# Six-wheeled tethered inspection crawler

**Who needs it, and why**
- Blade plants must check laminate and bonded joints inside finished wind turbine blades, where people can't reach.
- An operator outside drives the crawler in and looks into side spaces with its steerable camera probe.
- We build to order, often for one plant at a time: about 50 a year, with single spares sold for years.

**Getting there**
- Pass an opening 220 mm wide and 210 mm high.
- Weigh at most 9 kg without tether.
- Drive at 0.25 m/s or more; climb 20° with 20 N of tether drag.
- Cross adhesive ridges 18 mm high.

**Seeing**
- Live pictures from the probe, ahead and behind; light at the probe.
- Probe reaches 320 mm beyond the front wheels, through 28 mm openings.
- Its view turns 120° from straight ahead, up, down and to both sides.
- It carries a 40 g clip-on tool where there is room.
- Pushed aside at the tip, it gives way below 10 N and returns undamaged.

**Tether and safety**
- Existing tether: 7 mm polyurethane with a pulling braid, 48 V at up to 5 A, two Ethernet pairs and a stop core. The crawler may draw 200 W.
- It unplugs by hand, takes a 200 N pull, and swings 40° to each side and 80° upward.
- The console's stop ends all motion but keeps the cameras live. Without power the crawler holds on a 20° slope.

**Surroundings and service**
- Dry, with abrasive laminate dust; 5 to 40 °C.
- When the outside of the probe is worn, it is renewed on a bench without taking the probe's structure apart.

**Cost and making**
- An upper-middle product: reliability comes before price, but no order can carry large tooling.
- We have a general machine shop and assembly benches, with suppliers for castings, sheet metal, welding, plastics, rubber, printing, gears, springs, finishing and electronics.

**Design reasoning**

**1. Loads first, at the 9 kg limit**

On 20° the weight pulls 9 × 9.81 × sin 20° = 30 N. With 20 N of tether drag and wheels of 52 mm radius, that asks 50 × 0.052 / 2 = 1.3 N m a side. Turning on the spot is harder: at a friction of 0.7 the tyres slip at 0.7 × 88 × 0.052 / 2 = 1.6 N m a side. The drive must give that continuously.

**2. Six wheels that can still turn**

Three equal 104 mm tyres at 100 mm pitch would overlap by 4 mm, and all six would scrub in a turn. So four 104 mm tyres carry the crawler. Two 77 mm ones stand further inboard, 13.5 mm above a flat floor. They reach 7.5 mm below the belly and meet a crest before it does. The belly is 21 mm up, and the tail rises to 28.5 mm for backing over ridges.

**3. One motor a side, lying lengthwise**

A 32 mm gear motor with encoder and brake is 92 mm long, but the gear case is 60 mm wide inside, so motors in line with the axles don't fit. One motor a side lies along the case and drives the middle axle through 2:1 bevels. Five 50-tooth, module 1 gears span the 200 mm wheelbase exactly; chains would need tensioners.

- Speed: 115 / 2 = 57 rpm, or 0.31 m/s.
- Torque: 1.3 × 2 = 2.6 N m, taken as 2 N m after losses, against 1.6 needed.
- Brake: 0.06 × 45 × 2 = 5.4 N m a side, against 0.8 on the slope.
- Bearings: half the weight on one wheel, 44 N, acts 27 mm outside the outer of two 6900 bearings set 9 mm apart. That bearing sees 44 × 36 / 9 = 176 N. Sideways scrub in a turn can add 0.7 × 44 × 52 / 9 = 178 N; together that is still small against its static rating of about 1270 N.

The case is milled from 6061, with 15 mm side walls that hold the bearing housings. Lip seals, O-rings and cords keep dust from the gears.

**4. A probe with its motors left behind**

Motors in the probe's joints would be 16 mm thick and 58 mm long, and their weight would hang far out. Ropes keep the motors in the housing. The probe has 24 hinges at 15 mm pitch, alternately pitch and yaw, in two sections of 12. The 7075 links are 17.4 mm across, under one ribbed hose.

One rope pair can't set six hinges by itself; the chain would fold at one of them. A nickel-titanium tube on the axis spreads the bend, and carries the head's lead.

The root section bends 60° and the tip 90°. With ropes 7.2 mm from the hinges, 150° takes 7.2 × 2.62 = 18.8 mm; the tip's carriages have 20.5 mm each way.

**5. Screws pull the ropes**

A probe of about 0.15 kg centred 0.21 m out, with 40 g at 0.376 m, asks 0.46 N m at the root, or 64 N of rope. Bending tube and hose 10° a hinge, at an estimated 1.85 N m a radian, adds 0.323 / 0.0072 = 45 N. A drum of 8 mm radius would need 165 × 0.008 = 1.3 N m for the chosen rope force, ten times what a 16 mm motor gives, and a brake too.

An M6 × 1 screw turns 0.12 N m into about 190 N at 25% efficiency, taken as 165 N after carriage friction. It locks itself. Four motors stand side by side at 17 mm pitch. Each bronze carriage pulls one rope directly and its opposite over a pulley, whose sprung yoke takes up slack.

**6. Giving way at the tip**

Self-locking screws would make a bumped probe rigid, so both ropes of a pair end on plungers with a spring between them. It is preloaded to 12 N/mm × 14.2 mm = 170 N, just above the working force. At the tip that is 170 × 7.2 / 196 = 6 N. The spring allows 4.2 mm more, or 33° a section, then returns the head.
How soft the spring must be is set sideways, where the tip section's first hinge is 15 mm nearer the head. One of 33 N/mm would end at 310 N, which asks 310 × 7.2 / 181 = 12 N there. To stay below 10 N it must be softer than (10 × 181 / 7.2 − 170) / 4.2 = 19 N/mm, with a margin for friction and the bending tube, which 12 N/mm doesn't fully give. At 12 N/mm, with 1.8 mm wire and 9.5 working coils, it still fits the carriage: solid it is 11.5 × 1.8 = 20.7 mm long, against 23.3 mm at the end of its travel. There the rope pulls 12 × 18.4 = 220 N. The motors' current limit allows 230 N, and the pieces behind the spring must bear that.

**7. A tether that pulls without twisting the crawler**

Two crossed 6 mm pins let the plug swing 45° to each side and from 20° down to 90° up. The braid is potted in an anchor held by five screws, so the contacts carry no pull. A sprung latch keeps the plug in.

With the plug at 45° to the side, 141 N of a 200 N pull acts sideways, 46.5 mm behind the rear wall, and levers the fork on its side edge, 14 mm from its screws. The two M4 screws share 141 × 46.5 / 14 + 141 = 610 N, or 305 N each; even soft A2-50 screws yield only at 8.78 × 210 = 1840 N. A 6 mm jumper with one loose turn carries power and data past the hinge.

**8. Power, stop and heat**

Fused converters make 24 V 5 A, 12 V 4 A and 5 V 3 A: 183 W, or about 200 W with losses. The stop core shuts off the first two. The 5 V rail keeps the video computer, three cameras and fan alive. The fan draws air through the rear wall and out by louvres.

**Making, at 50 a year**

- Milled 6061: case, lid, brackets and drive plates. Castings would need patterns, and still machining at every bore.
- Turned stainless: axles, spacers and lead screws. The gears are hobbed from 16MnCr5, case-hardened and ground in the bore.
- Links: turned, then milled; rope holes flare on a 7 mm radius so that the ropes don't bend over an edge.
- Housing and cover: printed PA12, painted; injection moulds this size don't pay.
- Tyres: natural rubber from small two-part moulds.
- Bought: motors, bevels, bearings, seals, cameras, ropes, hose, contacts and video computer.

**Assembly and service**

1. Fit the cable gland, breather and tether fork to the case's rear wall. Build six axle units aside and screw them in.
2. Add idlers, gears and motors; clip and tie the leads clear of the teeth.
3. Close the lid on its cords, with sealant at the step between them; fit the rear camera block and lower housing.
4. Build the screw cage and string the probe in the open. Mark the ropes with the probe straight, swage their stops, then set the tension from behind.
5. Slide on the hose, crimp it, and fit the head's ring and shell.
6. Mount the drive, boards and fan; close the cover; fit the wheels, then the swivel and plug to the fork.

The hose comes off forward once the head's shell and ring are removed. Its rear crimp ring sits in the housing's wall, so the cover and the stack of boards come off first and the drive is lifted out.

**Check against the brief**

- Opening 220 × 210 mm: met, 176 × about 182 mm.
- 9 kg: about 7 kg estimated; to be weighed.
- 0.25 m/s: met at rated speed, 0.31 m/s.
- 20° with tether drag: torque met. Grip is to be tested, since a 7 kg crawler needs a friction of 0.67, which dust may deny. If it slips, the tread must change or ballast be added: at 9 kg it needs 0.61.
- 18 mm ridge: clearance met, 21 mm under the belly; grip on the climb is to be tested. A narrow ridge above 21 mm would ground it between the axles.
- Pictures and light: met, with cameras in the probe's head, the nose and the tail, and a lamp in the head.
- Reach 320 mm: met, 362 mm. Opening 28 mm: met, 24 mm head.
- 120° view: travel allows 150°, but downward it is missed on a flat floor: the head would have to drop more than 200 mm, and the probe is 113 mm up. The 210 mm opening leaves no room to raise it enough, so before release the buyer must say whether this view is needed on the floor or only over an edge. On the floor, the tip has to bend more tightly, which strains the tube more and is to be worked out; the model doesn't have that bend. Rope force at full bend is to be tested, above all in an S-bend, where the tip's ropes work against the root's. Holding the tip at 15° a hinge takes 67 N, so the root may need 109 + 67 = 176 N, above the drive's 165 N and the 170 N at which the springs give way: such bends must be limited.
- 40 g tool: 109 N before friction, against 165 N; to be tested. The head is smooth; a seat for the clip isn't in the model yet. The head should hang about 14 mm low, or 21 mm with the tool; the operator corrects it by eye.
- Gives way below 10 N: with the probe straight it starts at 6 to 7 N. The end of the spring's travel asks most sideways, where tube and hose, bent 5.5° a hinge, add 0.18 N m: (220 × 0.0072 + 0.18) / 0.181 = 9.7 N. So it is met before friction, but only 0.3 N is left. Lifting the loaded probe is reckoned at 130 N with friction, against 109 N without. At that ratio, 1.19, it starts sideways at 170 × 1.19 × 7.2 / 181 = 8 N, but the end of the travel asks (220 × 1.19 × 0.0072 + 0.18) / 0.181 = 11.4 N, so it is missed there. The probe can't be released until the rope pulls no more than (10 × 0.181 − 0.18) / (0.0072 × 1.19) = 190 N at that end. That takes springs softer than (190 − 170) / 4.2 = 4.8 N/mm, which need longer carriages. Pushed further into a bend, the probe has a shorter lever and a tenser tube, so the springs must be reckoned there too. Friction and the push at the end of the travel are to be tested. By handbook practice the screws' 624 bearings take only a quarter of their static rating of about 490 N as pure thrust, 120 N, and not the 230 N that the motors can give, so the front plate needs thrust bearings.
- Tether supply: met, 200 / 48 = 4.2 A of 5 A. 200 W: not shown; the rails' full 183 W fit only if the converters reach 92%, so that is to be measured, or the input limited.
- Unplugging and swing: met, by hand latch, 45° and 90°.
- 200 N pull: fork screws met, as in 7, and the 6 mm hinge pin sees (141 × 23.5 / 15 + 71) / 28 = 10 MPa in shear; latch and potted braid to be tested.
- Stop: met for motion and cameras, though the probe's lamp goes out too and leaves its camera in the dark; the lamp must be fed from the 5 V rail. Holding on 20°: brakes met, grip to be tested.
- Dust: the gear case is sealed, but the louvred housing lets dust reach the boards; an inlet filter and coated boards must be added, then tested.
- 5 to 40 °C: to be tested, once the heat of the power board, and of the wheel motors in their sealed case, is worked out.
- Renewing the probe's outside: met, with the drive lifted out and a crimping tool.
- Cost: not costed; due before release. Large tooling is avoided.
- Single spares: our own pieces can be made singly; lasting supply of motors, cameras and video computer is to be agreed.

design.py (build123d, millimetres) builds the pieces and their assembly, and ends with product, the parts list, where each made piece names the folder of its shop programs. Its other words: bodies: what moves as one, the first standing still; joins: how the copies of a body hold; joints: a tree, each at 0 in the pose drawn; stops: copies that meet at the end of a range; couples: gears, screws, belts and cables; rolls: how it runs on the floor; springs: their two ends; cables: drawn only; order: each copy with the way it comes from, and how far; show: about six seconds of the product at work; along: threaded on before the wire is fixed; yearly: how many are made in a year; spec: the ratings, loads, sizes and flows of such a product; drives: what moves each axis; tools: tool points with their payload. Part 1 of 5:

FILE: design.py
"""Six-wheeled tethered blade inspection crawler with a tendon-driven camera probe. The probe points to -x; left is -y."""

import functools
import math

from build123d import *


# ---- Running gear. Sizes named ..._Y are distances from the centre plane; the right side mirrors the left
SIDES = (-1, 1)
TYRE_R = 52
AXLE_Z = TYRE_R
AXLE_PITCH = 100
AXLE_X = (-AXLE_PITCH, 0, AXLE_PITCH)
IDLER_X = (-AXLE_PITCH / 2, AXLE_PITCH / 2)
MODULE, SPUR_TEETH, BACKLASH = 1, 50, 0.1
GEAR_Y, GEAR_W, GEAR_HUB = 22, 7, 1
GEAR_HOLES, GEAR_HOLE_R, GEAR_HOLE_D = 6, 15.5, 11  # lightening holes
AXLE_D, SEAL_D, AXLE_THREAD = 10, 14, 10  # the step to the seal's land is the bearings' shoulder, 12.8 across inside its chamfer
KEY_W, KEY_L, KEY_SINK, KEYWAY_TO = 3, 8, 1.8, 6.4  # DIN 6885 A 3 x 3 x 8
CLIP_GROOVE_D, CLIP_GROOVE_W = 9.6, 1.1  # DIN 471 10 x 1
BEARING_6900, BEARING_688, BEARING_624 = (10, 13.8, 22, 6), (8, 10.6, 16, 5), (4, 6.9, 13, 5)  # bore, inner ring, outside, width
SEAT_6900, SEAT_688, SEAT_624 = (bearing[2] - 0.01 for bearing in (BEARING_6900, BEARING_688, BEARING_624))  # M7 seats
SPACER_L = 3
BEARING_Y = GEAR_Y + GEAR_W + GEAR_HUB + SPACER_L
SHOULDER_Y = BEARING_Y + 2 * BEARING_6900[3] + SPACER_L
SEAL_Y, SEAL_W, SEAL_OD = 51, 7, 22
NOSE_Y, HUB_Y, WASHER_Y = 58.5, 59.5, 68.5
AXLE_END_Y = WASHER_Y - 0.3
CARTRIDGE_D, CARTRIDGE_FLANGE_D, CARTRIDGE_FLANGE_T, CARTRIDGE_SCREW_R, LIP_D = 28, 47, 3, 18.5, 19
CARTRIDGE_RELIEF = 0.2  # each seat is this much deeper than its spigot: the flange alone bears, and its screws put no load on the bearings
SPIGOT_RING, SPIGOT_GROOVE_D, SPIGOT_GROOVE = (26, 1), 26.4, (6.8, 8.1)  # the O-ring on each bearing housing
IDLER_PIN_D, IDLER_PIN_PLAY = 6, 0.03  # each pin is pushed in by hand with retaining compound; its hole is reamed from outside, so its end lies flush in the wall
BEVEL_TEETH, PINION_TEETH, BEVEL_FACE = 40, 20, 6
MOTOR_OFFSET, MOTOR_X = 3, 37  # each motor lies off centre toward the side that it drives
BEVEL_Y = 12
WHEEL_MOTOR = dict(d=32, gear=33, can=40, encoder=7, brake=12, boss=16, boss_h=2, shaft=6, flat=5.5, out=21, pcd=26, thread=3, holes=(45, 135, 225, 315))
BRACKET_T, BRACKET_W, BRACKET_TOP, BRACKET_SCREW = 8, 36, 73.5, 11
MOTOR_LEAD_D, P_CLIP_W, P_CLIP_T, P_CLIP_GAP, P_CLIP_BEND, P_CLIP_HOLE, P_CLIP_SCREW, P_CLIP_END = 4, 10, 1.2, 0.2, 1, 4.4, 10, 15
SUPPLY_LEAD_D, ETHERNET_LEAD_D = 3.5, 2.5
TIE_X, TIE_W, TIE_T, TIE_HEAD, TIE_HEAD_ANGLE = 126, 2.5, 1, (3.6, 5, 4.7), -45  # a cable tie holds the tether's leads on the rear motor's brake, clear of the gears
TIED_LEADS = [(40, SUPPLY_LEAD_D), (0, ETHERNET_LEAD_D)]  # angle from the top toward the left, and diameter

# ---- Wheels. Outlines are (radius, height, chamfer), from each piece's inner face
RIM_Y, RIM_W, RIM_R, RIM_SEAT_R = 62, 26, 33.5, 42
RIM_WEB, DISH_FLOOR, HUB_SPIGOT_R = 8, 13, 17
RIM_SCREWS, RIM_SCREW_R, RIM_SCREW_SINK = 6, 20.5, 3
RIM_SEAT = [(RIM_SEAT_R, 0), (RIM_SEAT_R, 13), (RIM_R, 22), (RIM_R, RIM_W)]
TREAD = [(47, 0), (50.6, 1.7), (TYRE_R, 6), (TYRE_R, 14), (48.5, 21), (40, RIM_W)]
TREAD_GROOVES, GROOVE_W, GROOVE_DEEP = 15, 2.6, 2.2
MID_Y, MID_W, MID_RIM_R, MID_TYRE_R, MID_GROOVES = 49, 15, 26, 38.5, 12
MID_TREAD = [(35.5, 0), (37.7, 1), (MID_TYRE_R, 3), (MID_TYRE_R, 6), (35.5, 11), (29, MID_W)]
MID_SEAT = [(28.5, 0), (28.5, 2), (MID_RIM_R, 2), (MID_RIM_R, MID_W)]
MID_HOLE_R, MID_HOLE_D, MID_DISH_R, MID_DISH_DEEP = 15, 4, 20.5, 2
HEXAGON, HEXAGON_R = 22, 12.5  # the boss of every wheel, across its flats and to its turned corners
HUB_RECESS_R, HUB_HOLE_R, HUB_HOLE_D = 16, 13.5, 2.5
BOND = 0.05  # glue line
WASHER_R, WASHER_T = 8.5, 3

# ---- Chassis and lid
NOSE_X, TAIL_X, STEP_X = -138, 163, 68
HALF_W, BELLY_Z, FRONT_TOP_Z, REAR_TOP_Z = 45, 21, 71, 82
TOP_CHAMFER, BELLY_CHAMFER = 6, 10
WALL, FLOOR_Z, CAVITY_HALF_W, CAVITY_R = 6, 25, 30, 8.5
CORD_D, CORD_OFFSET, CORD_GROOVE_W, CORD_GROOVE_DEEP, CORD_GAP = 1.5, 1.9, 1.8, 1.2, 4
FLANGE_HALF_W, FLANGE_T, DECK_NOSE_X, DECK_HALF_W, DECK_Z = 38.5, 2, -126, 35, 88.5
RISER_X, RISER_Z, LID_CHAMFER, LID_FILLET = 119, 93.5, 8, 3.5
FLANGE_CORNER = 3  # the flanges' rear corners are chamfered, so that the rounds over them end blunt
LID_POCKET_X, LID_POCKET_R, LID_VAULTS, LID_VAULT_HALF_W, LID_VAULT_Z = -121, 5.5, ((-92, 12), (28, 66)), 22, 85.5
LID_HOLE_X, LID_HOLE_D = 109, 16  # cable way, wide enough for the plugs
GROMMET_D, GROMMET_T, GROMMET_SLIT, GROMMET_HOLE_R = 17.8, 4, 0.5, 4.3
GROMMET_LEADS = [(225, SUPPLY_LEAD_D), (45, ETHERNET_LEAD_D), (135, MOTOR_LEAD_D), (315, MOTOR_LEAD_D)]  # angle and diameter: supply, Ethernet, front and rear motor
FRONT_LID_SCREWS = [(x, s * 35.5, FRONT_TOP_Z + FLANGE_T) for x in (-118, -73, -22, 28) for s in SIDES]
REAR_LID_SCREWS = [(x, s * 39.5, REAR_TOP_Z + 2.5) for x in (84, 153) for s in SIDES]
CARTRIDGE_SEAT = HALF_W - BEARING_Y + CARTRIDGE_RELIEF
CARTRIDGE_SCREWS = [(x + k * CARTRIDGE_SCREW_R, AXLE_Z) for x in AXLE_X for k in SIDES]
BRACKET_AT = [(s * (MOTOR_X - BRACKET_T / 2), s * MOTOR_OFFSET) for s in SIDES]
BRACKET_SCREWS = [(x, y + k * BRACKET_SCREW, BELLY_Z) for x, y in BRACKET_AT for k in SIDES]
TAIL_CHAMFER, KEEL_HALF_W = 28, 16
KEEL_LIFT = 7.5  # behind a ramp the keel clears what the tyres can climb
SHELF_X, SHELF_Z = 132, 48
GLAND_AT, VENT_AT = (TAIL_X, 24, 55), (TAIL_X, 17, 65)
BLOCK_X, BLOCK_HALF_W, BLOCK_SHOULDER_Z, BLOCK_TOP_Z, BLOCK_CAMERA_Z = 124, 37, 99, 112.5, 103
BLOCK_SCREWS = [(149, s * 28, 101) for s in SIDES]

# ---- Housing
SHELL_T, SEAM_GAP, LIP_T, LIP_H = 2.5, 0.4, 1.5, 3
PLAN = [  # z, front corners' x, rear corners' x, half widths at the front, the middle and the rear
    (77, -128.5, 163, 38, 38, 38),
    (85.5, -131, 163, 40.5, 46, 41.5),
    (94, -132.5, 163, 40.8, 46.2, 41.7),
    (120, -131.5, 163, 41.5, 46.9, 42.3),
    (137, -128, 163, 42, 47.3, 42.7),
    (166, -109, 163, 43.5, 48, 43.3),
    (186, -96, 163, 44.5, 48.5, 43.8),
]
PLAN_WIDEST_X, PLAN_BULGE, PLAN_CORNER = 30, 2.5, 7
ROOF = [  # x, the crease's y and z, the band's upper edge's y and z, the crown's z
    (-140, 41.5, 135.5, 35, 145, 146.5),
    (-100, 44.3, 147, 38, 156, 158),
    (-60, 46.3, 156, 40.3, 164.7, 167.5),
    (-20, 47.4, 163, 42, 171, 175),
    (20, 48, 168, 43, 175, 180),
    (60, 48, 170, 43, 177, 182),
    (100, 47, 170.3, 42, 177, 182),
    (140, 45, 169.3, 39.5, 175.7, 180.3),
    (180, 42.3, 167.5, 36, 172.5, 176),
]
HOOD = [(-125, 10, 167.2, 32, 145), (-28, 23, 172.8, 34, 162)]  # x, the top's y and z, the foot's y and z
SEAM = [(-145, 113), (-116, 119), (-106, 121), (-95, 136.5), (-83, 140.5), (-30, 150), (13, 154.5), (55, 157.3), (95, 157.5), (133, 156), (175, 153)]
PANEL = [(56, 80), (72, 90), (109, 152), (175, 147.5), (175, 80)]  # the sunken rear panel's edge
PANEL_ROUND, PANEL_BEVEL, PANEL_Y, PANEL_LEAN, PANEL_TAPER = 12, (1, 6.5), 41, 1, 2
ROOF_BLEND, SEAM_ROUND = 4, 5
LOUVRE_ROWS, LOUVRE_PITCH, LOUVRE_W, LOUVRE_SLOPE = (0, 1, 2, 3.6, 4.6, 5.6, 6.6, 7.6, 8.6), 4.2, 2, 4
LOUVRE_TOP, LOUVRE_L, LOUVRE_SHORTER = (1.5, 146.6), 47, 0.7
SHELL_FLOOR_Z = DECK_Z + SHELL_T
NOTCH_Z = 114
SHELL_SCREWS = [(85, s * 27.5, SHELL_FLOOR_Z) for s in SIDES]
SIDE_SCREW_X, SIDE_SCREW_Y, SIDE_SCREW_Z = -102, 42.2, 100
STAY_W, STAY_Y, STAY_TOP, STAY_SEAT_Z, STAY_THREAD, STAY_PLAY = 10, (24, 38), 104, 93.5, 6.5, 0.3  # the side screws hold the housing's nose to two stays on the lid
STAY_SCREWS = [(SIDE_SCREW_X, s * 27.5, STAY_SEAT_Z) for s in SIDES]
COVER_SCREWS = [(x, s * y, z) for x, y, z in ((-32, 43, 164.2), (97, 41, 173)) for s in SIDES]
COVER_BOSS_D, COVER_BOSS_DROP, COVER_BOSS_L, COVER_RIB = 8, 15.4, 12, 7  # the bosses meet at the seam, this far under the screws' heads
COVER_INSERTS = [(x, y, z - COVER_BOSS_DROP) for x, y, z in COVER_SCREWS]
NOSE_SCREWS = [(-132.4, s * 21, 126) for s in SIDES]
CAMERA_D, CAMERA_L, CAMERA_APERTURE, WINDOW_T, WINDOW_LIP = 14, 20, 12, 1.5, 1.5
NOSE_CAMERA_X, NOSE_CAMERA_Z, NOSE_CAMERA_BOSS = -115, 153, 15

# ---- Probe. A link's z runs toward the head from its rear hinge, which turns about its x
PROBE_X, PROBE_Z, PROBE_HOLE_D = -138.5, 113, 21.8
LINK_PITCH, LINKS, SECTION_LINKS = 15, 24, 12
POSE = [-1, 0, 0, 0, 1, 0, 0, 3, -4, 4, -2, -1, 2, -3, 3, -2, 0, 0, -2, -3, 1, -8, 3, -5]  # hinge angles: pitch, yaw, pitch, ...
LINK_D, DISC_T, LINK_FLANGE, WAIST_D, LINK_BORE = 17.4, 9, 2, 8, 3.2
LINK_HOLE_R, LINK_HOLE_D = 6.3, 3  # four lightening holes
DISC_Z = (LINK_PITCH - DISC_T) / 2
LUG_W, LUG_PAST, LUG_CHAMFER, INNER_LUG, OUTER_LUG = 5.4, 2.6, 1.4, (LINK_BORE / 2, 3.25), (3.35, 4.9)
LINK_PIN_D, LINK_PIN_L, LINK_PIN_HEAD, LINK_PIN_KNURL = 2.96, 3.2, (4, 0.4), (3.07, 1.3)  # the knurl is shorter than the outer lug, and never reaches the inner
LINK_PIN_HOLE, LINK_PIN_LEAD_IN = 3.03, 0.1  # the hard anodising closes the hole to 3.0
TENDON_R, TENDON_SPREAD, TENDON_HOLE = 7.2, 1.2, 1.2
MOUTH_R, MOUTH_DEEP = 7, 1.7  # toward each hinge a tendon's hole flares on this radius, to 14 degrees
TENDON_D, ROPE_D, FERRULE_D, SHEATH_D, SHEATH_SEAT = 1, 0.8, 2.4, 1.9, (2, 4)
SPINE_D, SPINE_BORE, SPINE_END, SPINE_TAIL, HEAD_LEAD_D = 2.5, 2.1, (3.9, 6), 2, 1.8
TENDON_HOLES = [p for r in (-TENDON_R, TENDON_R) for k in (-TENDON_SPREAD, TENDON_SPREAD) for p in ((r, k), (k, r))]
RIB_PITCH, RIB_W, RIB_CREST, RIB_ROOT_R, RIB_TIP_R = 2.5, 1.7, 0.7, 9.5, 10.3
SLEEVE_RIBS = round(LINK_PITCH / RIB_PITCH)
SLEEVE_BORE, SLEEVE_SPIGOT_D, SLEEVE_Z, SLEEVE_LAP, HOSE_CLAMP, ROOT_CLAMP_Z = 17.8, 17.9, 6.5, 0.4, (20, 21, 4), 7
ROOT_FLANGE_D, ROOT_FLANGE_T, ROOT_SPIGOT_D, ROOT_SPIGOT_L, ROOT_SCREW_R, ROOT_DISC_T = 37, 3, 20, 4, 14.5, 9.5
HEAD_D, BEZEL_Z, BEZEL_T, HEAD_END = 24, 7.5, 3.5, 31
HEAD_THREAD, HEAD_SPIGOT_L, HEAD_BORE, HEAD_WINDOW_D = 22, 5, 18.5, 20  # M22 x 1
HEAD_NECK_D, HEAD_FACE, BARREL_D, LAMP_Z, WIRE_BORE = 17.4, 12, 11, 24, 5  # the hose and its crimp rings pass over all of these
RING_SCREWS, RING_SCREW_SINK, SPOT_D, SPOT_DEEP = (-45, 135), 0.5, 2.1, 0.33  # each screw's tip stands in a drill's cone
SPINE_SCREW, LAMP_TURN, LAMP_WIRE_Z, CAMERA_SCREW_Z = 45, 225, 15, 21
HEAD_CAMERA_D, HEAD_CAMERA_L, HEAD_CAMERA_Z, CAMERA_FLAT, CAMERA_FLAT_L = 7, 11, 17.5, 3.2, 6
LED_BOARD_D, LED_BOARD_BORE, LED_BOARD_T = 17, 7.4, 1
LENS_HOOD = (HEAD_CAMERA_D, 9, 4.5)  # the window squeezes it to 4, and no light of the lamp reaches the lens by way of the glass

# ---- Tendon drive
BASE_X, BASE_HALF_W, BASE_T, BASE_SLOT = (-128, 25), 23, 5, 1
BASE_Z = DECK_Z + BASE_T
PLATE_Z, PLATE_TOP, PLATE_T = BASE_Z - BASE_SLOT, 133, 7
ROOT_BRACKET_X, FRONT_PLATE_X, PULLEY_BLOCK_X, MOTOR_PLATE_X = -126, -82, 1, 28
MOTOR_PLATE_T, MOTOR_PLATE_WEB, MOTOR_PLATE_Z, MOTOR_PLATE_STEP = 6, 3, 98, 117
ROOT_BRACKET_HALF_W, ROOT_BRACKET_TOP, PLATE_HALF_W = 26, 132, 39
CHEEK_Y, CHEEK_Z = 31, 118
UNIT_Y = (-25.5, -8.5, 8.5, 25.5)  # tip pitch, root pitch, root yaw, tip yaw
ROD_Z, SCREW_Z, DRAWBAR_Z, RETURN_Z, ROPE_SPREAD = 98, 107.5, 118, 131, 1
PULL_Z, BACK_Z = DRAWBAR_Z + ROPE_SPREAD, DRAWBAR_Z - ROPE_SPREAD  # a carriage's front rope, and its rear rope on the way to the pulley
BETWEEN_Y, POST_Z, POST_D, POST_THREAD = 17, 129, 6, 7
LEAD_D, LEAD, ROD_D, ROD_L, ROD_SEAT, ROD_PLAY, JOURNAL_ROOM = 6, 1, 4, 85, 4, 1, 10
RETAINER_T, RETAINER_Z, RETAINER_HOLE = 1.5, (95, 117), 10.5
RETAINER_SCREWS = [(k * BETWEEN_Y, SCREW_Z + (6.5 if k % 2 else -6.5)) for k in range(-2, 3)]
BEARING_FLOAT, PLATE_FLOAT, FLOAT_HOLE, FLOAT_SINK = 1, 0.4, 4, (6.5, 2)
CARRIAGE_L, CARRIAGE_STEM, CARRIAGE_FOOT_Z = 22, 9, 94
DRAWBAR_L, DRAWBAR_W, DRAWBAR_FOOT_Z, DRAWBAR_CHAMFER, DRAWBAR_BORE, DRAWBAR_FLOOR, DRAWBAR_MOUTH = 33.5, 15, 110.8, 2.5, 12, 1.2, 6
BORE_GROOVE_D, BORE_GROOVE_W, BORE_CLIP_T = 12.5, 1.1, 1  # DIN 472 12 x 1
RELEASE, PLUNGER_FLANGE, PLUNGER_D, PLUNGER_RECESS, ROPE_STOP = 4.2, 1.2, 7.2, (5, 5), (2.4, 4)
RELEASE_SPRING = dict(wire=1.8, outer=11.6, active_coils=9.5, free_length=41.7, fitted_length=27.5)  # 170 N, and 220 N at the end of its release
TOWER, MAGNET, MAGNET_X, MAGNET_Z = 8, (6, 3), -7, 129.8
STOP_D, ROOT_STOP_L, TIP_STOP_L = 7, 17, 6.5
CARRIAGE_X = (FRONT_PLATE_X + PLATE_T + PULLEY_BLOCK_X) / 2
PULLEY_X, PULLEY_Z, PULLEY_D, PULLEY_W, PULLEY_GROOVE = PULLEY_BLOCK_X + 9, (BACK_Z + RETURN_Z) / 2, 16, 5, 1.3
YOKE_X, YOKE_W, YOKE_H, YOKE_THROAT, YOKE_PLAY, GUIDE_FLOOR_Z, GUIDE_R = (-8, 15.4), 10, 12, 8.4, 0.2, 115.5, 2.6
TENSIONER_NOSE, TENSIONER_D, TENSIONER_L, TENSIONER_FLANGE = (5, 5), 6.5, 10.5, (9, 1.5)
TENSION_SPRING = dict(wire=1.1, outer=9, active_coils=5, free_length=19.7, fitted_length=TENSIONER_L)  # 55 N, and 40 N with all slack taken up
COUPLING_X, COUPLING_D, COUPLING_L, COUPLING_SPLIT, COUPLING_SCREWS = PULLEY_BLOCK_X + 13, 10, 14.5, 7.7, (3.5, 11.3)
TENDON_MOTOR = dict(d=16, gear=22, can=28, encoder=8, brake=0, boss=7, boss_h=1.5, shaft=3, flat=2.5, out=12, pcd=12, thread=2, holes=(0, 180))
BASE_DOWELS = [(-104, 0), (20, 0)]
BASE_SCREWS = [(x, s * y, BASE_Z) for x, y in ((-114, 19), (20, BETWEEN_Y)) for s in SIDES]
PLATE_SCREWS = [(x + PLATE_T / 2, s * BETWEEN_Y, DECK_Z) for x in (ROOT_BRACKET_X, PULLEY_BLOCK_X) for s in SIDES]
FLOAT_SCREWS = [(FRONT_PLATE_X + PLATE_T / 2, s * BETWEEN_Y, DECK_Z + FLOAT_SINK[1]) for s in SIDES]
CHEEK_SCREWS, CHEEK_DOWELS = [(s * 35, 128.5) for s in SIDES], [(s * 35, 121.5) for s in SIDES]

# ---- Fan. It draws through slots in the rear wall and blows forward over the power board and the video computer; the air leaves by the louvres
FAN_X, FAN_Z, FAN_PAD, FAN_SCREW_X = 160, 159, 33, 165
FAN_S, FAN_T, FAN_P, FAN_HOLE, FAN_BORE, FAN_HUB, FAN_BLADES, FAN_ARM = 30, 7, 24, 3.2, 27.6, 16, 7, 1.5
FAN_SCREWS = [(FAN_SCREW_X, s * FAN_P / 2, FAN_Z - FAN_P / 2) for s in SIDES]
INLET_ROWS, INLET_W = (-12, -8, -1, 3, 7, 11), 2.5  # above the fan's axis; the seam runs between the second and the third

# ---- Boards: centre and underside, length and width, holes about the centre. Driver, power board and video computer stand in one stack
BOARD_T, BOARD_HOLE, SHORT_STANDOFF, BLOCK_STANDOFF, STACK_STANDOFF, STACK_WASHER = 1.6, 3.2, 6, 10, 15, 0.5
LONG_STANDOFF = round(BLOCK_TOP_Z + BLOCK_STANDOFF - DECK_Z)
CONTROLLER_AT, CONTROLLER_SIZE = (CARRIAGE_X, 0, PLATE_TOP + SHORT_STANDOFF), (104, 76)
CONTROLLER_HOLES = [(x + PLATE_T / 2 - CARRIAGE_X, k * 34.5) for x in (FRONT_PLATE_X, PULLEY_BLOCK_X) for k in SIDES]
STACK_X, STACK_SIZE, VIDEO_SIZE = 120, (76, 68), (58, 46)
STACK_HOLES = [(j * 24, k * 18) for j in SIDES for k in SIDES]
DRIVER_AT, POWER_AT, VIDEO_AT = ((STACK_X, 0, DECK_Z + LONG_STANDOFF + k * (BOARD_T + STACK_WASHER + STACK_STANDOFF)) for k in range(3))
LONG_STANDOFFS = [(STACK_X + x, y, DECK_Z) for x, y in STACK_HOLES[:2]]
# Where the leads plug in, about each board's centre; the stack's plugs face forward, into the open room over the tendon motors
REAR_MOTOR_PLUG, DRIVER_FEED_PLUG, FRONT_MOTOR_PLUG = ((-STACK_SIZE[0] / 2, y) for y in (-21.3, 0, 21.3))
TETHER_PLUG, WHEELS_PLUG, CONTROLLER_PLUG = ((-STACK_SIZE[0] / 2, y) for y in (-22.5, 0, 22))
VIDEO_PLUG = (14, -29.5)
TENDON_PLUGS = [(CONTROLLER_SIZE[0] / 2, y) for y in (-27.5, -15.2, 15.2, 27.5)]
CONTROLLER_FEED_PLUG, LAMP_PLUG = (CONTROLLER_SIZE[0] / 2, 0), (-CONTROLLER_SIZE[0] / 2, -16)
FRONT_SOCKETS, SIDE_SOCKETS = [9, -9, 0], [(2, -1), (VIDEO_PLUG[0], -1), (14, 1)]  # the video computer's: Ethernet, nose and head camera; rear camera, supply and fan
SOCKET_DEEP, SOCKET_W, SOCKET_H = 5, 7.4, 4
# Hall switches, aft of each magnet's middle place: they are on over the rear half of the stroke and off over the front half, so their edge is the straight probe
ROOT_SWITCHES, TIP_SWITCHES = (7,), (7, 17)

# ---- Tether hinge and plug. The link's x runs from the first pin, the plug's from the second
HINGE_X, HINGE_Z, HINGE_TILT, HINGE_PITCH = 186, 48.5, 2, 23.5
PITCH_RANGE, YAW_RANGE = (-20, 90), 45
FORK_HALF_W, FORK_GAP, FORK_R, FORK_WALL, FORK_ROOT = 14, 15, 11, 11.5, (-20, 11)
FORK_SCREW_Z, FORK_DOWEL_Z, FORK_SCREW_SINK = (35, 44), 54, 4.2
PIN_D, BUSH_D, KEEPER_T, KEEPER_W, KEEPER_SCREW_X, KEEPER_ENDS = 6, 9, 1.5, 9, -9, (-17, 5)
CROSS_T, CROSS_R, HEEL, TONGUE_W, TONGUE_X = 14.8, 10.5, 8, 18, 13.5
THROAT = 8.5
RING_CORD, RING_RECESS_D, RING_RECESS_DEEP = 2, 14.1, 1.5  # the pitch hinge's O-rings lie round the ends of its bush, well inside the keepers' threads
FORK_RAMP_X, FORK_RAMP = 7.5, 30  # the cheeks' tips lead those rings in
BODY_HALF_W, BODY_HALF_H, BODY_L, BODY_SHOULDER, BODY_CHAMFER = 15, 14.5, 39, 6.5, 2.5
PAD_X, PAD_Y, PAD_HALF_H = 21, 20, 5.5
SWIVEL_HEAD_D, SWIVEL_HEAD_T, SWIVEL_LOCK_Z, SWIVEL_SLOT = 11, 2.5, -11, (1.5, 1.2)
LATCH_X, LATCH_W, LATCH_BACK_Y, LATCH_BAR_X, LATCH_SCREW_X = (24.6, 61), 6, 21.5, 37.2, 34
LATCH_PIVOT, LATCH_PIN_D, LATCH_FLOOR_Y, LATCH_SLOT_X, LATCH_SLOT_R, LATCH_OPEN = (28, 16.7), 3, 14, 22.8, 1.5, 6
LATCH_TOOTH, LATCH_TIP_Y, LATCH_RAMP, NOTCH_X, NOTCH_FLOOR = (52.2, 54.6), 15, 30, (52, 58), 14.9
LATCH_SEAT_X, LATCH_SEAT_Y, LATCH_HOLE, LATCH_BORE = 31, 17.5, 3.8, 3.1
LATCH_SPRING = dict(wire=0.7, outer=5.2, active_coils=2.5, free_length=6.6, fitted_length=5)  # 3 to 4 N at the latch's tail
SPIGOT_D, SPIGOT_L, SPIGOT_MOUTH, INSERT_D, WIRE_ROOM_D = 20, 14, 0.6, 14, 11
PLUG_RING, PLUG_GROOVE_D, PLUG_GROOVE = (17, 1.5), 17.6, (36.2, 38.2)  # the O-ring that seals the contacts
PLUG_KEY_X, PLUG_KEY_D, PLUG_SLOT_W, PLUG_SLOT_R = 31.5, 3, 3.1, 8.3  # the key meets its slot 4 before the contacts meet
COLLAR_FLANGE, NECK_D, COLLAR_X, COLLAR_D, COLLAR_SCREW_X = (28, 3), 24, 48, 33, 57
GRIP_X, GRIP_L, GRIP_D, GRIP_SCREW_X, TAIL_D, TAIL_L = 62, 53, 38, 67, 28, 10
ANCHOR_D, ANCHOR_X, ANCHOR_L, ANCHOR_GROOVE_D, ANCHOR_GROOVE_W = 20, 50, 26, 17, 3.15
BARB_D, BARB_L, TETHER_D, JUMPER_D = 26, 14, 7, 6
BOOT = [(17.5, 0), (15.2, 24), (7, 85)]
LOOP_X, LOOP_R, LOOP_LEAN, LOOP_PITCH = 198, 18, 60, 6.5  # the jumper's slack is one heat-set turn, which leans outward and stays above the keel
ELBOW_X, WIRE_ROOM_X, SOCKET_L, PLUG_INSERT_L, INSERT_KEY_DEEP = 17, 11, 6, 23, 1.4

# ---- Screws: pitch, tap drill, clearance hole, head diameter, head height, key, countersunk head diameter
METRIC = {2: (0.4, 1.6, 2.4, 3.8, 2, 1.5, 0), 3: (0.5, 2.5, 3.4, 5.5, 3, 2.5, 6.72), 4: (0.7, 3.3, 4.5, 7, 4, 3, 8.96),
          5: (0.8, 4.2, 5.5, 8.5, 5, 4, 11.2), 6: (1, 5, 6.6, 10, 6, 5, 13.44), 8: (1.25, 6.8, 9, 13, 8, 6, 17.92),
          10: (1.5, 8.5, 11, 16, 10, 8, 22.4)}
LEAD_IN = 0.3
LID_THREAD, CARTRIDGE_THREAD, FORK_THREAD, GLAND_TAP, VENT_THREAD, BRACKET_THREAD, P_CLIP_THREAD = 7.5, 7, 8.5, 11, 8, 9.5, 6.5  # depths
PLATE_THREAD, STUD_THREAD, CHEEK_THREAD, BLOCK_THREAD = 7.5, 7.5, 6.5, 7.5
DOWEL_DEEP, FORK_DOWEL_DEEP, BRACKET_DOWEL_DEEP = 5, 7, 6
UP, DOWN, FORE, AFT = (0, 0, 1), (0, 0, -1), (-1, 0, 0), (1, 0, 0)
STANDING = (Align.CENTER, Align.CENTER, Align.MIN)


# ======== Sketches and features that many pieces share


def polar(r, angle):
    return r * math.cos(math.radians(angle)), r * math.sin(math.radians(angle))


def ring_of(r, count, start=0):
    return [polar(r, start + 360 * k / count) for k in range(count)]


LINK_HOLES = ring_of(LINK_HOLE_R, 4, 45)
GROMMET_HOLES = [(polar(GROMMET_HOLE_R, a), d) for a, d in GROMMET_LEADS]
TIE_WAYS = [(polar((WHEEL_MOTOR["d"] + d) / 2, a), d) for a, d in TIED_LEADS]


def across(side):
    return (0, side, 0)


def facing(point, way):
    """The place at a point whose z runs along a direction."""
    return Plane(point, z_dir=way).location


def chamfered(outline):
    """The corners of an outline, with each (x, y, c) cut back by c."""
    points = []
    for before, here, after in zip([outline[-1], *outline], outline, [*outline[1:], outline[0]]):
        for other in (before, after) if len(here) > 2 else ():
            part = here[2] / math.dist(here[:2], other[:2])
            points.append((here[0] + (other[0] - here[0]) * part, here[1] + (other[1] - here[1]) * part))
        points += [here] * (len(here) == 2)
    return points


def shape(outline, plane=Plane.XZ):
    """A flat face from its corners; on the usual plane, the half section of a turned piece."""
    return plane * Face(Wire.make_polygon(chamfered(outline)))


def tube(bore, outside, length, c=0.2):
    return [(bore / 2, 0, c), (outside / 2, 0, c), (outside / 2, length, c), (bore / 2, length, c)]


def block(x, y, z, mode=Mode.ADD):
    with Locations((min(x), min(y), min(z))):
        Box(abs(x[1] - x[0]), abs(y[1] - y[0]), abs(z[1] - z[0]), align=Align.MIN, mode=mode)


def both(half):
    return (-half, half)


def drill(points, way, d, depth, mode=Mode.SUBTRACT):
    with Locations(*[facing(p, way) for p in points]):
        Cylinder(d / 2, depth, align=STANDING, mode=mode)


def seat(points, way, d, depth, lead_in=LEAD_IN):
    """Bored or reamed holes with a lead-in."""
    drill(points, way, d, depth)
    with Locations(*[facing(p, way) for p in points]):
        Cone(d / 2 + lead_in, d / 2, lead_in, align=STANDING, mode=Mode.SUBTRACT)


def radial(angles, r, z):
    """Points on a round piece, each with the direction toward its axis."""
    return [((*polar(r, a), z), (*polar(-1, a), 0)) for a in angles]


def pilot_depth(m, depth):
    return depth + 2 * METRIC[m][0]


def tap(points, way, m, depth):
    """Blind threads, with the tap drill's run-out under them."""
    drill(points, way, m, depth)
    drill(points, way, METRIC[m][1], pilot_depth(m, depth))


def countersink(points, way, m, depth):
    """Clearance holes for ISO 10642 screws."""
    drill(points, way, METRIC[m][2], depth)
    with Locations(*[facing(p, way) for p in points]):
        Cone(METRIC[m][6] / 2, 0, METRIC[m][6] / 2, align=STANDING, mode=Mode.SUBTRACT)


def keyway(z0, z1):
    block((0, KEYWAY_TO), both(KEY_W / 2), (z0, z1), Mode.SUBTRACT)


def half_tooth(teeth, r):
    """Half the angle that a 20 degree involute tooth takes up at radius r."""
    pitch_r, pressure = MODULE * teeth / 2, math.radians(20)
    roll = math.acos(min(1, pitch_r * math.cos(pressure) / r))
    return math.degrees((math.pi * MODULE / 2 - BACKLASH) / (2 * pitch_r) + math.tan(pressure) - pressure - math.tan(roll) + roll)


def spur_outline():
    radii = [MODULE * (SPUR_TEETH / 2 + k) for k in (-1.25, 0, 1)]
    edges, step = [], 360 / SPUR_TEETH
    for k in range(SPUR_TEETH):
        rise, fall = ([polar(r, k * step + s * half_tooth(SPUR_TEETH, r)) for r in radii] for s in SIDES)
        onward = polar(radii[0], (k + 1) * step - half_tooth(SPUR_TEETH, radii[0]))
        edges += [Edge.make_three_point_arc(*rise), Edge.make_line(rise[2], fall[2]), Edge.make_three_point_arc(*fall[::-1]), Edge.make_line(fall[0], onward)]
    return Face(Wire(edges))


# ======== Chassis, lid and rear block


def cord_path(front):
    """The centre line of a sealing cord's groove, a U round the front or the rear of the gear case."""
    way, end, stop = (-1, NOSE_X + WALL, STEP_X - CORD_GAP) if front else (1, TAIL_X - WALL, STEP_X + CORD_GAP)
    x, y = end + way * CORD_OFFSET, CAVITY_HALF_W + CORD_OFFSET
    with BuildLine() as path:
        FilletPolyline((stop, -y), (x, -y), (x, y), (stop, y), radius=CAVITY_R + CORD_OFFSET)
    return path.wire()


def make_chassis():
    with BuildPart() as case:
        belly = [(HALF_W, BELLY_Z, BELLY_CHAMFER), (-HALF_W, BELLY_Z, BELLY_CHAMFER)]
        extrude(shape([(-HALF_W, FRONT_TOP_Z, TOP_CHAMFER), (HALF_W, FRONT_TOP_Z, TOP_CHAMFER), *belly], Plane.YZ.offset(NOSE_X)), STEP_X - NOSE_X, dir=AFT)
        extrude(shape([(-HALF_W, REAR_TOP_Z), (HALF_W, REAR_TOP_Z), *belly], Plane.YZ.offset(STEP_X)), TAIL_X - STEP_X, dir=AFT)
        for end, z in ((SHELF_X, FLOOR_Z), (TAIL_X - WALL, SHELF_Z)):
            with BuildSketch(Plane.XY.offset(z)):
                with Locations(((NOSE_X + WALL + end) / 2, 0)):
                    RectangleRounded(end - NOSE_X - WALL, 2 * CAVITY_HALF_W, CAVITY_R)
            extrude(amount=REAR_TOP_Z, mode=Mode.SUBTRACT)
        for front, z in ((True, FRONT_TOP_Z), (False, REAR_TOP_Z)):
            extrude(Pos(0, 0, z) * Face(cord_path(front).offset_2d(CORD_GROOVE_W / 2)), CORD_GROOVE_DEEP, dir=DOWN, mode=Mode.SUBTRACT)
        tap([(x, y, FRONT_TOP_Z) for x, y, _ in FRONT_LID_SCREWS] + [(x, y, REAR_TOP_Z) for x, y, _ in REAR_LID_SCREWS], DOWN, 3, LID_THREAD)
        ramp = [(TAIL_X - TAIL_CHAMFER, BELLY_Z), (TAIL_X, BELLY_Z), (TAIL_X, BELLY_Z + KEEL_LIFT), (TAIL_X - TAIL_CHAMFER + KEEL_LIFT, BELLY_Z + KEEL_LIFT)]
        extrude(shape(ramp), HALF_W, both=True, mode=Mode.SUBTRACT)
        for s in SIDES:
            corner = [(TAIL_X - TAIL_CHAMFER, BELLY_Z), (TAIL_X, BELLY_Z), (TAIL_X, BELLY_Z + TAIL_CHAMFER)]
            extrude(shape(corner, Plane.XZ.offset(-s * KEEL_HALF_W)), HALF_W, dir=across(s), mode=Mode.SUBTRACT)
            seat([(x, s * HALF_W, AXLE_Z) for x in AXLE_X], across(-s), CARTRIDGE_D, CARTRIDGE_SEAT)
            drill([(x, s * HALF_W, AXLE_Z) for x in AXLE_X], across(-s), LIP_D, HALF_W)
            drill([(x, s * HALF_W, AXLE_Z) for x in IDLER_X], across(-s), IDLER_PIN_D, HALF_W)
            tap([(x, s * HALF_W, z) for x, z in CARTRIDGE_SCREWS], across(-s), 3, CARTRIDGE_THREAD)
        countersink(BRACKET_SCREWS, UP, 4, FLOOR_Z - BELLY_Z)
        seat([(x, y, BELLY_Z) for x, y in BRACKET_AT], UP, 3, FLOOR_Z - BELLY_Z)
        tap([(TAIL_X, 0, z) for z in FORK_SCREW_Z], FORE, 4, FORK_THREAD)
        seat([(TAIL_X, 0, FORK_DOWEL_Z)], FORE, 4, FORK_DOWEL_DEEP)
        tap([GLAND_AT], FORE, 10, GLAND_TAP)
        tap([VENT_AT], FORE, 5, VENT_THREAD)
    return case.part


def make_lid():
    with BuildPart() as lid:
        block((NOSE_X, STEP_X - 0.1), both(FLANGE_HALF_W), (FRONT_TOP_Z, REAR_TOP_Z))
        chamfer(lid.edges().filter_by(Axis.Z).group_by(Axis.X)[-1], FLANGE_CORNER)
        block((NOSE_X, STEP_X), both(FLANGE_HALF_W), (REAR_TOP_Z, DECK_Z))
        with BuildSketch(Plane.XY.offset(FRONT_TOP_Z + FLANGE_T)):
            with Locations(*[(STEP_X, s * (DECK_HALF_W + 10)) for s in SIDES]):
                RectangleRounded(2 * (STEP_X - NOSE_X), 20, LID_FILLET, align=(Align.MAX, Align.CENTER))
            with Locations((DECK_NOSE_X, 0)):
                Rectangle(20, 2 * HALF_W, align=(Align.MAX, Align.CENTER))
        extrude(amount=DECK_Z - FRONT_TOP_Z, mode=Mode.SUBTRACT)
        rear = [(-HALF_W, REAR_TOP_Z), (HALF_W, REAR_TOP_Z), (HALF_W, RISER_Z, LID_CHAMFER), (-HALF_W, RISER_Z, LID_CHAMFER)]
        extrude(shape(rear, Plane.YZ.offset(STEP_X)), TAIL_X - STEP_X, dir=AFT)
        block((STEP_X, RISER_X), both(HALF_W), (DECK_Z, RISER_Z), Mode.SUBTRACT)
        with BuildSketch(Plane.XY.offset(FRONT_TOP_Z)):
            with Locations((LID_POCKET_X, 0)):
                RectangleRounded(TAIL_X - LID_POCKET_X, 2 * CAVITY_HALF_W, LID_POCKET_R, align=(Align.MIN, Align.CENTER))
        extrude(amount=REAR_TOP_Z - FRONT_TOP_Z, mode=Mode.SUBTRACT)
        with BuildSketch(Plane.XY.offset(REAR_TOP_Z)):
            for front, back in LID_VAULTS:
                with Locations(((front + back) / 2, 0)):
                    RectangleRounded(back - front, 2 * LID_VAULT_HALF_W, LID_POCKET_R)
        extrude(amount=LID_VAULT_Z - REAR_TOP_Z, mode=Mode.SUBTRACT)
        drill(FRONT_LID_SCREWS + REAR_LID_SCREWS, UP, 6, 20)
        drill(FRONT_LID_SCREWS + REAR_LID_SCREWS, DOWN, METRIC[3][2], 3)
        for points, d in ((SHELL_SCREWS + STAY_SCREWS + LONG_STANDOFFS + BASE_SCREWS, 3), ([(LID_HOLE_X, 0)], LID_HOLE_D)):
            drill([(p[0], p[1], REAR_TOP_Z) for p in points], UP, d, RISER_Z - REAR_TOP_Z)
        seat([(x, y, DECK_Z) for x, y in BASE_DOWELS], DOWN, 4, DECK_Z - REAR_TOP_Z)
        tap([(x, y, RISER_Z) for x, y, _ in BLOCK_SCREWS], DOWN, 4, BLOCK_THREAD)
    return lid.part


def make_lid_grommet():
    """The leads are pushed in through its slits, which close in the lid's hole"""
    with BuildPart() as grommet:
        with BuildSketch():
            Circle(GROMMET_D / 2)
            for angle, d in GROMMET_LEADS:
                with Locations(Rot(0, 0, angle) * Pos(GROMMET_HOLE_R, 0)):
                    Circle(d / 2, mode=Mode.SUBTRACT)
                    Rectangle(GROMMET_D, GROMMET_SLIT, align=(Align.MIN, Align.CENTER), mode=Mode.SUBTRACT)
        extrude(amount=GROMMET_T)
    return grommet.part


def make_rear_block():
    """Carries the rear camera and the back of the stack of boards."""
    with BuildPart() as rear:
        slope = BLOCK_TOP_Z - BLOCK_SHOULDER_Z
        outline = [(-BLOCK_HALF_W, RISER_Z), (BLOCK_HALF_W, RISER_Z), (BLOCK_HALF_W, BLOCK_TOP_Z, slope), (-BLOCK_HALF_W, BLOCK_TOP_Z, slope)]
        extrude(shape(outline, Plane.YZ.offset(BLOCK_X)), TAIL_X - BLOCK_X, dir=AFT)
        seat([(BLOCK_X, 0, BLOCK_CAMERA_Z)], AFT, CAMERA_D + 0.1, TAIL_X - BLOCK_X - WINDOW_LIP)
        drill([(TAIL_X, 0, BLOCK_CAMERA_Z)], FORE, CAMERA_APERTURE, 2)
        drill(BLOCK_SCREWS, UP, 8, slope)
        drill(BLOCK_SCREWS, DOWN, METRIC[4][2], slope)
        tap([(STACK_X + x, y, BLOCK_TOP_Z) for x, y in STACK_HOLES[2:]], DOWN, 3, STUD_THREAD)
    return rear.part


# ======== Housing


def plan_section(row, inset):
    z, front, rear, w_front, w_mid, w_rear = row[0], row[1] + inset, row[2] - inset, *(w - inset for w in row[3:])
    with BuildSketch(Plane.XY.offset(z)) as plan:
        with BuildLine():
            for s in SIDES:
                ThreePointArc((front, s * w_front), (PLAN_WIDEST_X, s * (w_mid + 0.01)), (rear, s * w_rear))
            ThreePointArc((front, -w_front), (front - PLAN_BULGE, 0), (front, w_front))
            ThreePointArc((rear, -w_rear), (rear + PLAN_BULGE, 0), (rear, w_rear))
        make_face()
        fillet(plan.vertices(), PLAN_CORNER - inset)
    return plan.sketch.face()


def roof_section(row, inset):
    """The crown and the two bands, which run on past the walls."""
    x, crease_y, crease_z, band_y, band_z, crown_z = row
    far = (2 * crease_y - band_y - 0.8 * inset, 2 * crease_z - band_z - 0.6 * inset)
    edge = (band_y - 0.55 * inset, band_z - inset)
    with BuildSketch(Plane.YZ.offset(x)) as section:
        with BuildLine():
            ThreePointArc((-edge[0], edge[1]), (0, crown_z - inset), edge)
            Polyline(edge, far, (far[0], 70), (-far[0], 70), (-far[0], far[1]), (-edge[0], edge[1]))
        make_face()
    return section.sketch.face()


def panel_cutter(side, inset):
    """What is taken from the wall to sink the rear panel: its floor leans in toward the bottom and the rear."""
    floor = Plane((RISER_X, side * (PANEL_Y - inset), NOTCH_Z), AFT, (0, -1, 0)).rotated((-side * PANEL_LEAN, 0, -side * PANEL_TAPER))
    mouth = Plane((RISER_X, side * (HALF_W + 5), NOTCH_Z), AFT, (0, -1, 0))
    faces = []
    for plane, way in ((mouth, 1), (floor, -1)):
        forward, upward = (inset + way * bevel for bevel in PANEL_BEVEL)
        face = Face(Wire.make_polygon([(x - RISER_X - forward, z - NOTCH_Z + upward) for x, z in PANEL]))
        faces.append(plane * face.fillet_2d(PANEL_ROUND, face.vertices().sort_by(Axis.X)[1:3]))
    return Solid.make_loft([f.outer_wire() for f in faces], ruled=True)


@functools.cache
def housing_body(inset):
    """The housing as one solid, or the room at some distance under its skin."""
    walls = Solid.make_loft([plan_section(row, inset).outer_wire() for row in PLAN], ruled=True)
    roof = Solid.make_loft([roof_section(row, inset).outer_wire() for row in ROOF])
    hood = [shape([(-top + inset / 2, z - inset), (top - inset / 2, z - inset), (foot - inset, low - inset / 2), (-foot + inset, low - inset / 2)],
                  Plane.YZ.offset(x)) for x, top, z, foot, low in HOOD]
    body = walls & (roof + Solid.make_loft([f.outer_wire() for f in hood], ruled=True))
    return (body - [panel_cutter(s, inset) for s in SIDES]).solid()


def roof_blend():
    """What is taken from the roof's rear edge to round it. It fades out in the corners."""
    ridge = housing_body(0).edges().filter_by(lambda e: e.length > 2 * HALF_W - 20 and e.bounding_box().min.X > TAIL_X).sort_by(Axis.Z)[-1]
    ends = [ridge @ 0 - ridge % 0 * ROOF_BLEND, ridge @ 1 + ridge % 1 * ROOF_BLEND]
    sections = []
    for p in (ends[0], *(ridge @ (k / 4) for k in range(5)), ends[1]):
        with BuildSketch(Plane(p, AFT, across(-1))) as section:
            with BuildLine():
                arc = RadiusArc((-ROOF_BLEND - 1, 0.7), (0.3, -ROOF_BLEND), ROOF_BLEND + 2)
                Polyline(arc @ 1, (ROOF_BLEND, ROOF_BLEND), arc @ 0)
            make_face()
        sections.append(section.sketch.face().outer_wire())
    return Solid.make_loft(sections)


def under_seam(lift):
    """All that lies below the seam, raised by lift."""
    line = [(x, z + lift) for x, z in SEAM]
    with BuildPart() as below:
        with BuildSketch(Plane.XZ):
            with BuildLine():
                Polyline(line[-1], (line[-1][0], 60), (line[0][0], 60), line[0])
                FilletPolyline(*line[:5], radius=SEAM_ROUND)
                Spline(*line[4:])
            make_face()
        extrude(amount=60, both=True)
    return below.part


def inlet_slots():
    with BuildSketch(Plane.YZ.offset(FAN_X)) as slots:
        for rise in INLET_ROWS:
            with Locations((0, FAN_Z + rise)):
                SlotOverall(2 * math.sqrt((FAN_BORE / 2 - 0.5) ** 2 - rise**2), INLET_W)
    return slots.sketch

def make_lower_housing():
    with BuildPart() as room:
        add(housing_body(SHELL_T))
        block((-150, 180), both(60), (60, SHELL_FLOOR_Z), Mode.SUBTRACT)
        block((RISER_X - SHELL_T - 0.5, 180), both(60), (60, RISER_Z + SHELL_T + 0.3), Mode.SUBTRACT)
        block((BLOCK_X - SHELL_T - 0.5, 180), both(60), (60, NOTCH_Z + SHELL_T), Mode.SUBTRACT)
    with BuildPart() as lip:  # locates the cover
        add(housing_body(SHELL_T + 0.3))
        add(under_seam(LIP_H), mode=Mode.INTERSECT)
        add(housing_body(SHELL_T - 0.5) & under_seam(-1))
        add(under_seam(-LIP_H - 1), mode=Mode.SUBTRACT)
        add(housing_body(SHELL_T + 0.3 + LIP_T), mode=Mode.SUBTRACT)
        block((-150, SEAM[1][0]), both(60), (60, 190), Mode.SUBTRACT)
        for x, y, _ in COVER_SCREWS:
            block((x - COVER_BOSS_D, x + COVER_BOSS_D), (0, 2 * y), (60, 190), Mode.SUBTRACT)
    with BuildPart() as bosses:
        drill(COVER_INSERTS, DOWN, COVER_BOSS_D, COVER_BOSS_L, Mode.ADD)
        for x, y, z in COVER_INSERTS:
            block((x - COVER_RIB / 2, x + COVER_RIB / 2), (y, 2 * y), (z - COVER_BOSS_L, z - 1))
        for s in SIDES:
            drill([(SIDE_SCREW_X, s * (STAY_Y[1] + STAY_PLAY), SIDE_SCREW_Z)], across(s), STAY_W, STAY_W, Mode.ADD)
        add(housing_body(SHELL_T - 0.5), mode=Mode.INTERSECT)
    with BuildPart() as pad:  # carries the fan, and leads the air from the slots to it
        block((FAN_X, FAN_SCREW_X), both(FAN_PAD / 2), (FAN_Z - FAN_PAD / 2, FAN_Z + FAN_PAD / 2))
        add(housing_body(SHELL_T + 0.3) + (housing_body(SHELL_T - 0.5) & under_seam(-1)), mode=Mode.INTERSECT)
    with BuildPart() as shell:
        add(housing_body(0))
        add(under_seam(0), mode=Mode.INTERSECT)
        add(room.part, mode=Mode.SUBTRACT)
        add([lip.part, bosses.part, pad.part])
        block((DECK_NOSE_X - 0.3, STEP_X), both(DECK_HALF_W + 0.3), (60, DECK_Z), Mode.SUBTRACT)  # the skirt straddles the lid
        block((STEP_X - 0.5, 180), both(60), (60, DECK_Z), Mode.SUBTRACT)
        block((STEP_X - LID_FILLET, STEP_X), both(FLANGE_HALF_W + 0.3), (60, DECK_Z), Mode.SUBTRACT)
        block((RISER_X - 0.5, 180), both(60), (60, RISER_Z + 0.3), Mode.SUBTRACT)
        block((BLOCK_X - 0.5, 180), both(60), (60, NOTCH_Z), Mode.SUBTRACT)
        block((BASE_X[0] - 1.3, 148), both(BASE_HALF_W + 0.5), (DECK_Z, NOTCH_Z + SHELL_T), Mode.SUBTRACT)  # window for the drive's base and the cables
        drill(SHELL_SCREWS, DOWN, METRIC[3][2], SHELL_T)
        drill(FRONT_LID_SCREWS, UP, 6.5, 4.5)
        drill([(PROBE_X, 0, PROBE_Z)], AFT, PROBE_HOLE_D, 12)
        drill(COVER_INSERTS, DOWN, 4, 8)  # for heat-set inserts
        drill(COVER_INSERTS, UP, 4.5, LIP_H)  # lets them past the wall
        for s in SIDES:
            block([SIDE_SCREW_X + x for x in both(STAY_W / 2 + STAY_PLAY)], (0, s * (STAY_Y[1] + STAY_PLAY)), (DECK_Z, STAY_TOP), Mode.SUBTRACT)
            head = [(SIDE_SCREW_X, s * SIDE_SCREW_Y, SIDE_SCREW_Z)]
            countersink(head, across(-s), 3, SIDE_SCREW_Y - STAY_Y[1])
            drill(head, across(s), METRIC[3][6], SHELL_T)
        drill([(FAN_X, 0, FAN_Z)], AFT, FAN_BORE, TAIL_X + PLAN_BULGE - SHELL_T - FAN_X + 0.1)
        drill(FAN_SCREWS, FORE, METRIC[3][2], FAN_SCREW_X - FAN_X)
        drill(FAN_SCREWS, AFT, 6, SHELL_T)
        extrude(inlet_slots(), 2 * SHELL_T + PLAN_BULGE, mode=Mode.SUBTRACT)
        with BuildSketch(Plane.XZ):
            for row in LOUVRE_ROWS:
                length = LOUVRE_L - LOUVRE_SHORTER * row
                with Locations(Pos(LOUVRE_TOP[0] - row * 0.3, LOUVRE_TOP[1] - row * LOUVRE_PITCH) * Rot(0, 0, LOUVRE_SLOPE) * Pos(length / 2, 0)):
                    SlotOverall(length, LOUVRE_W)
        extrude(amount=60, both=True, mode=Mode.SUBTRACT)
    return shell.part


def make_top_cover():
    with BuildPart() as bosses:
        drill([(x, y, z + 0.05) for x, y, z in COVER_INSERTS], UP, COVER_BOSS_D, 30, Mode.ADD)
        drill([(ROOT_BRACKET_X, y, z) for _, y, z in NOSE_SCREWS], FORE, 8, 10, Mode.ADD)
        drill([(NOSE_CAMERA_X + NOSE_CAMERA_BOSS, 0, NOSE_CAMERA_Z)], FORE, CAMERA_D + 4, 40, Mode.ADD)
    with BuildPart() as cover:
        add(housing_body(0))
        add(roof_blend(), mode=Mode.SUBTRACT)
        add(housing_body(SHELL_T) - bosses.part, mode=Mode.SUBTRACT)
        add(under_seam(SEAM_GAP) - (housing_body(SHELL_T + 0.3) & Compound(bosses.part.solids().sort_by(Axis.X)[-len(COVER_SCREWS) :])), mode=Mode.SUBTRACT)
        extrude(inlet_slots(), 2 * SHELL_T + PLAN_BULGE, mode=Mode.SUBTRACT)
        drill([(PROBE_X, 0, PROBE_Z)], AFT, PROBE_HOLE_D, 12)
        drill(COVER_SCREWS, UP, 6, 10)
        drill(COVER_SCREWS, DOWN, METRIC[3][2], 20)
        countersink(NOSE_SCREWS, AFT, 3, 10)
        drill(NOSE_SCREWS, FORE, METRIC[3][6], 5)
        drill([(NOSE_CAMERA_X, 0, NOSE_CAMERA_Z)], AFT, CAMERA_D + 0.2, NOSE_CAMERA_BOSS)
        drill([(NOSE_CAMERA_X, 0, NOSE_CAMERA_Z)], FORE, CAMERA_APERTURE, 20)
    return cover.part


def make_housing_stay():
    """The right one, about the side screw's x"""
    with BuildPart() as stay:
        block(both(STAY_W / 2), STAY_Y, (DECK_Z, STAY_TOP))
        block(both(STAY_W / 2), (STAY_Y[0], STAY_Y[1] - STAY_THREAD), (STAY_SEAT_Z, STAY_TOP), Mode.SUBTRACT)
        drill([(0, STAY_SCREWS[1][1], STAY_SEAT_Z)], DOWN, METRIC[3][2], STAY_SEAT_Z - DECK_Z)
        drill([(0, STAY_Y[1], SIDE_SCREW_Z)], across(-1), 3, STAY_THREAD)
    return stay.part


# ======== Wheels


def tread_section(tread, seat, sunk=0):
    """Half section of a tyre: round inner shoulder, flat crown, tapered outer side. sunk gives the floor of its grooves."""
    p = [(r - sunk, z - sunk * (k > 3) / 2) for k, (r, z) in enumerate(tread)]
    inside = [(r + BOND, z) for r, z in seat] if not sunk else [(tread[0][0] + 20, 0), (tread[0][0] + 20, tread[-1][1] + 5), (p[-1][0], tread[-1][1] + 5)]
    with BuildSketch(Plane.XZ) as section:
        with BuildLine():
            ThreePointArc(*p[:3])
            Line(p[2], p[3])
            ThreePointArc(*p[3:])
            Polyline(p[0], *inside, p[-1])
        make_face()
    return section.sketch


def grooved_tyre(tread, seat, count, short_from=None):
    with BuildPart() as grooves:
        revolve(tread_section(tread, seat, GROOVE_DEEP), Axis.Z)
        with BuildSketch(Plane.XY.offset(-1)):
            for start, phase in [(tread[-1][0] - 1, 0)] + [(short_from, 180 / count)] * bool(short_from):
                with PolarLocations(start + 10, count, phase):
                    SlotOverall(20, GROOVE_W)
        extrude(amount=tread[-1][1] + 2, mode=Mode.INTERSECT)
    with BuildPart() as tyre:
        revolve(tread_section(tread, seat), Axis.Z)
        add(grooves.part, mode=Mode.SUBTRACT)
    return tyre.part


def make_large_tyre():
    return grooved_tyre(TREAD, RIM_SEAT, TREAD_GROOVES, short_from=45)


def make_middle_tyre():
    return grooved_tyre(MID_TREAD, MID_SEAT, MID_GROOVES)


LARGE_RIM = [(HUB_SPIGOT_R, RIM_WEB, 0.4), (RIM_SEAT_R - 2.5, RIM_WEB), (RIM_SEAT_R - 2.5, 0, 0.4), (*RIM_SEAT[0], 0.4), *RIM_SEAT[1:3], (*RIM_SEAT[3], 0.4),
             (31.5, RIM_W), (30.5, RIM_W - 2), (24.5, DISH_FLOOR), (HUB_SPIGOT_R, DISH_FLOOR, 0.4)]


def make_large_rim():
    with BuildPart() as rim:
        revolve(shape(LARGE_RIM), Axis.Z)
        screws = [(x, y, DISH_FLOOR - RIM_SCREW_SINK) for x, y in ring_of(RIM_SCREW_R, RIM_SCREWS, 30)]
        drill(screws, UP, 6, RIM_SCREW_SINK)
        drill(screws, DOWN, METRIC[3][2], RIM_WEB)
    return rim.part


HUB_L, HUB_FLANGE = WASHER_Y - HUB_Y, RIM_Y + RIM_WEB - HUB_Y
HUB_BOSS, HUB_TOP, WASHER_SEAT_R = HUB_L + WASHER_T, HUB_FLANGE + 4.5, WASHER_R + 0.1
HUB = [(AXLE_D / 2, 0, 0.3), (9, 0, 0.4), (9, HUB_FLANGE - 5), (24.5, HUB_FLANGE - 5, 0.4), (24.5, HUB_FLANGE, 0.4), (HUB_SPIGOT_R - 0.02, HUB_FLANGE),
       (HUB_SPIGOT_R - 0.02, HUB_TOP, 0.4), (HUB_RECESS_R, HUB_TOP), (HUB_RECESS_R, HUB_BOSS), (WASHER_SEAT_R, HUB_BOSS, 0.3), (WASHER_SEAT_R, HUB_L), (AXLE_D / 2, HUB_L, 0.3)]
HUB_HOLES = [(x, y, HUB_L) for x, y in ring_of(HUB_HOLE_R, 2, 30)]


def make_wheel_hub():
    """A hexagon stands in its recess, round the sunken washer."""
    with BuildPart() as hub:
        revolve(shape(HUB), Axis.Z)
        with BuildSketch(Plane.XY.offset(HUB_L)) as hexagon:
            RegularPolygon(HEXAGON / 2, 6, major_radius=False)
            Circle(HEXAGON_R, mode=Mode.INTERSECT)
        with BuildSketch(Plane.XY.offset(HUB_L)) as moat:
            Circle(HUB_RECESS_R)
            add(hexagon.sketch_local, mode=Mode.SUBTRACT)
        extrude(moat.sketch, WASHER_T, mode=Mode.SUBTRACT)
        drill(HUB_HOLES, DOWN, HUB_HOLE_D, HUB_L)
        drill([(x, y, HUB_FLANGE) for x, y in ring_of(RIM_SCREW_R, RIM_SCREWS, 30)], DOWN, 3, 5)
        keyway(0, HUB_L)
    return hub.part


MID_WEB, MID_BOSS, MID_FLOOR = HUB_Y - MID_Y, WASHER_Y - MID_Y, MID_W - MID_DISH_DEEP
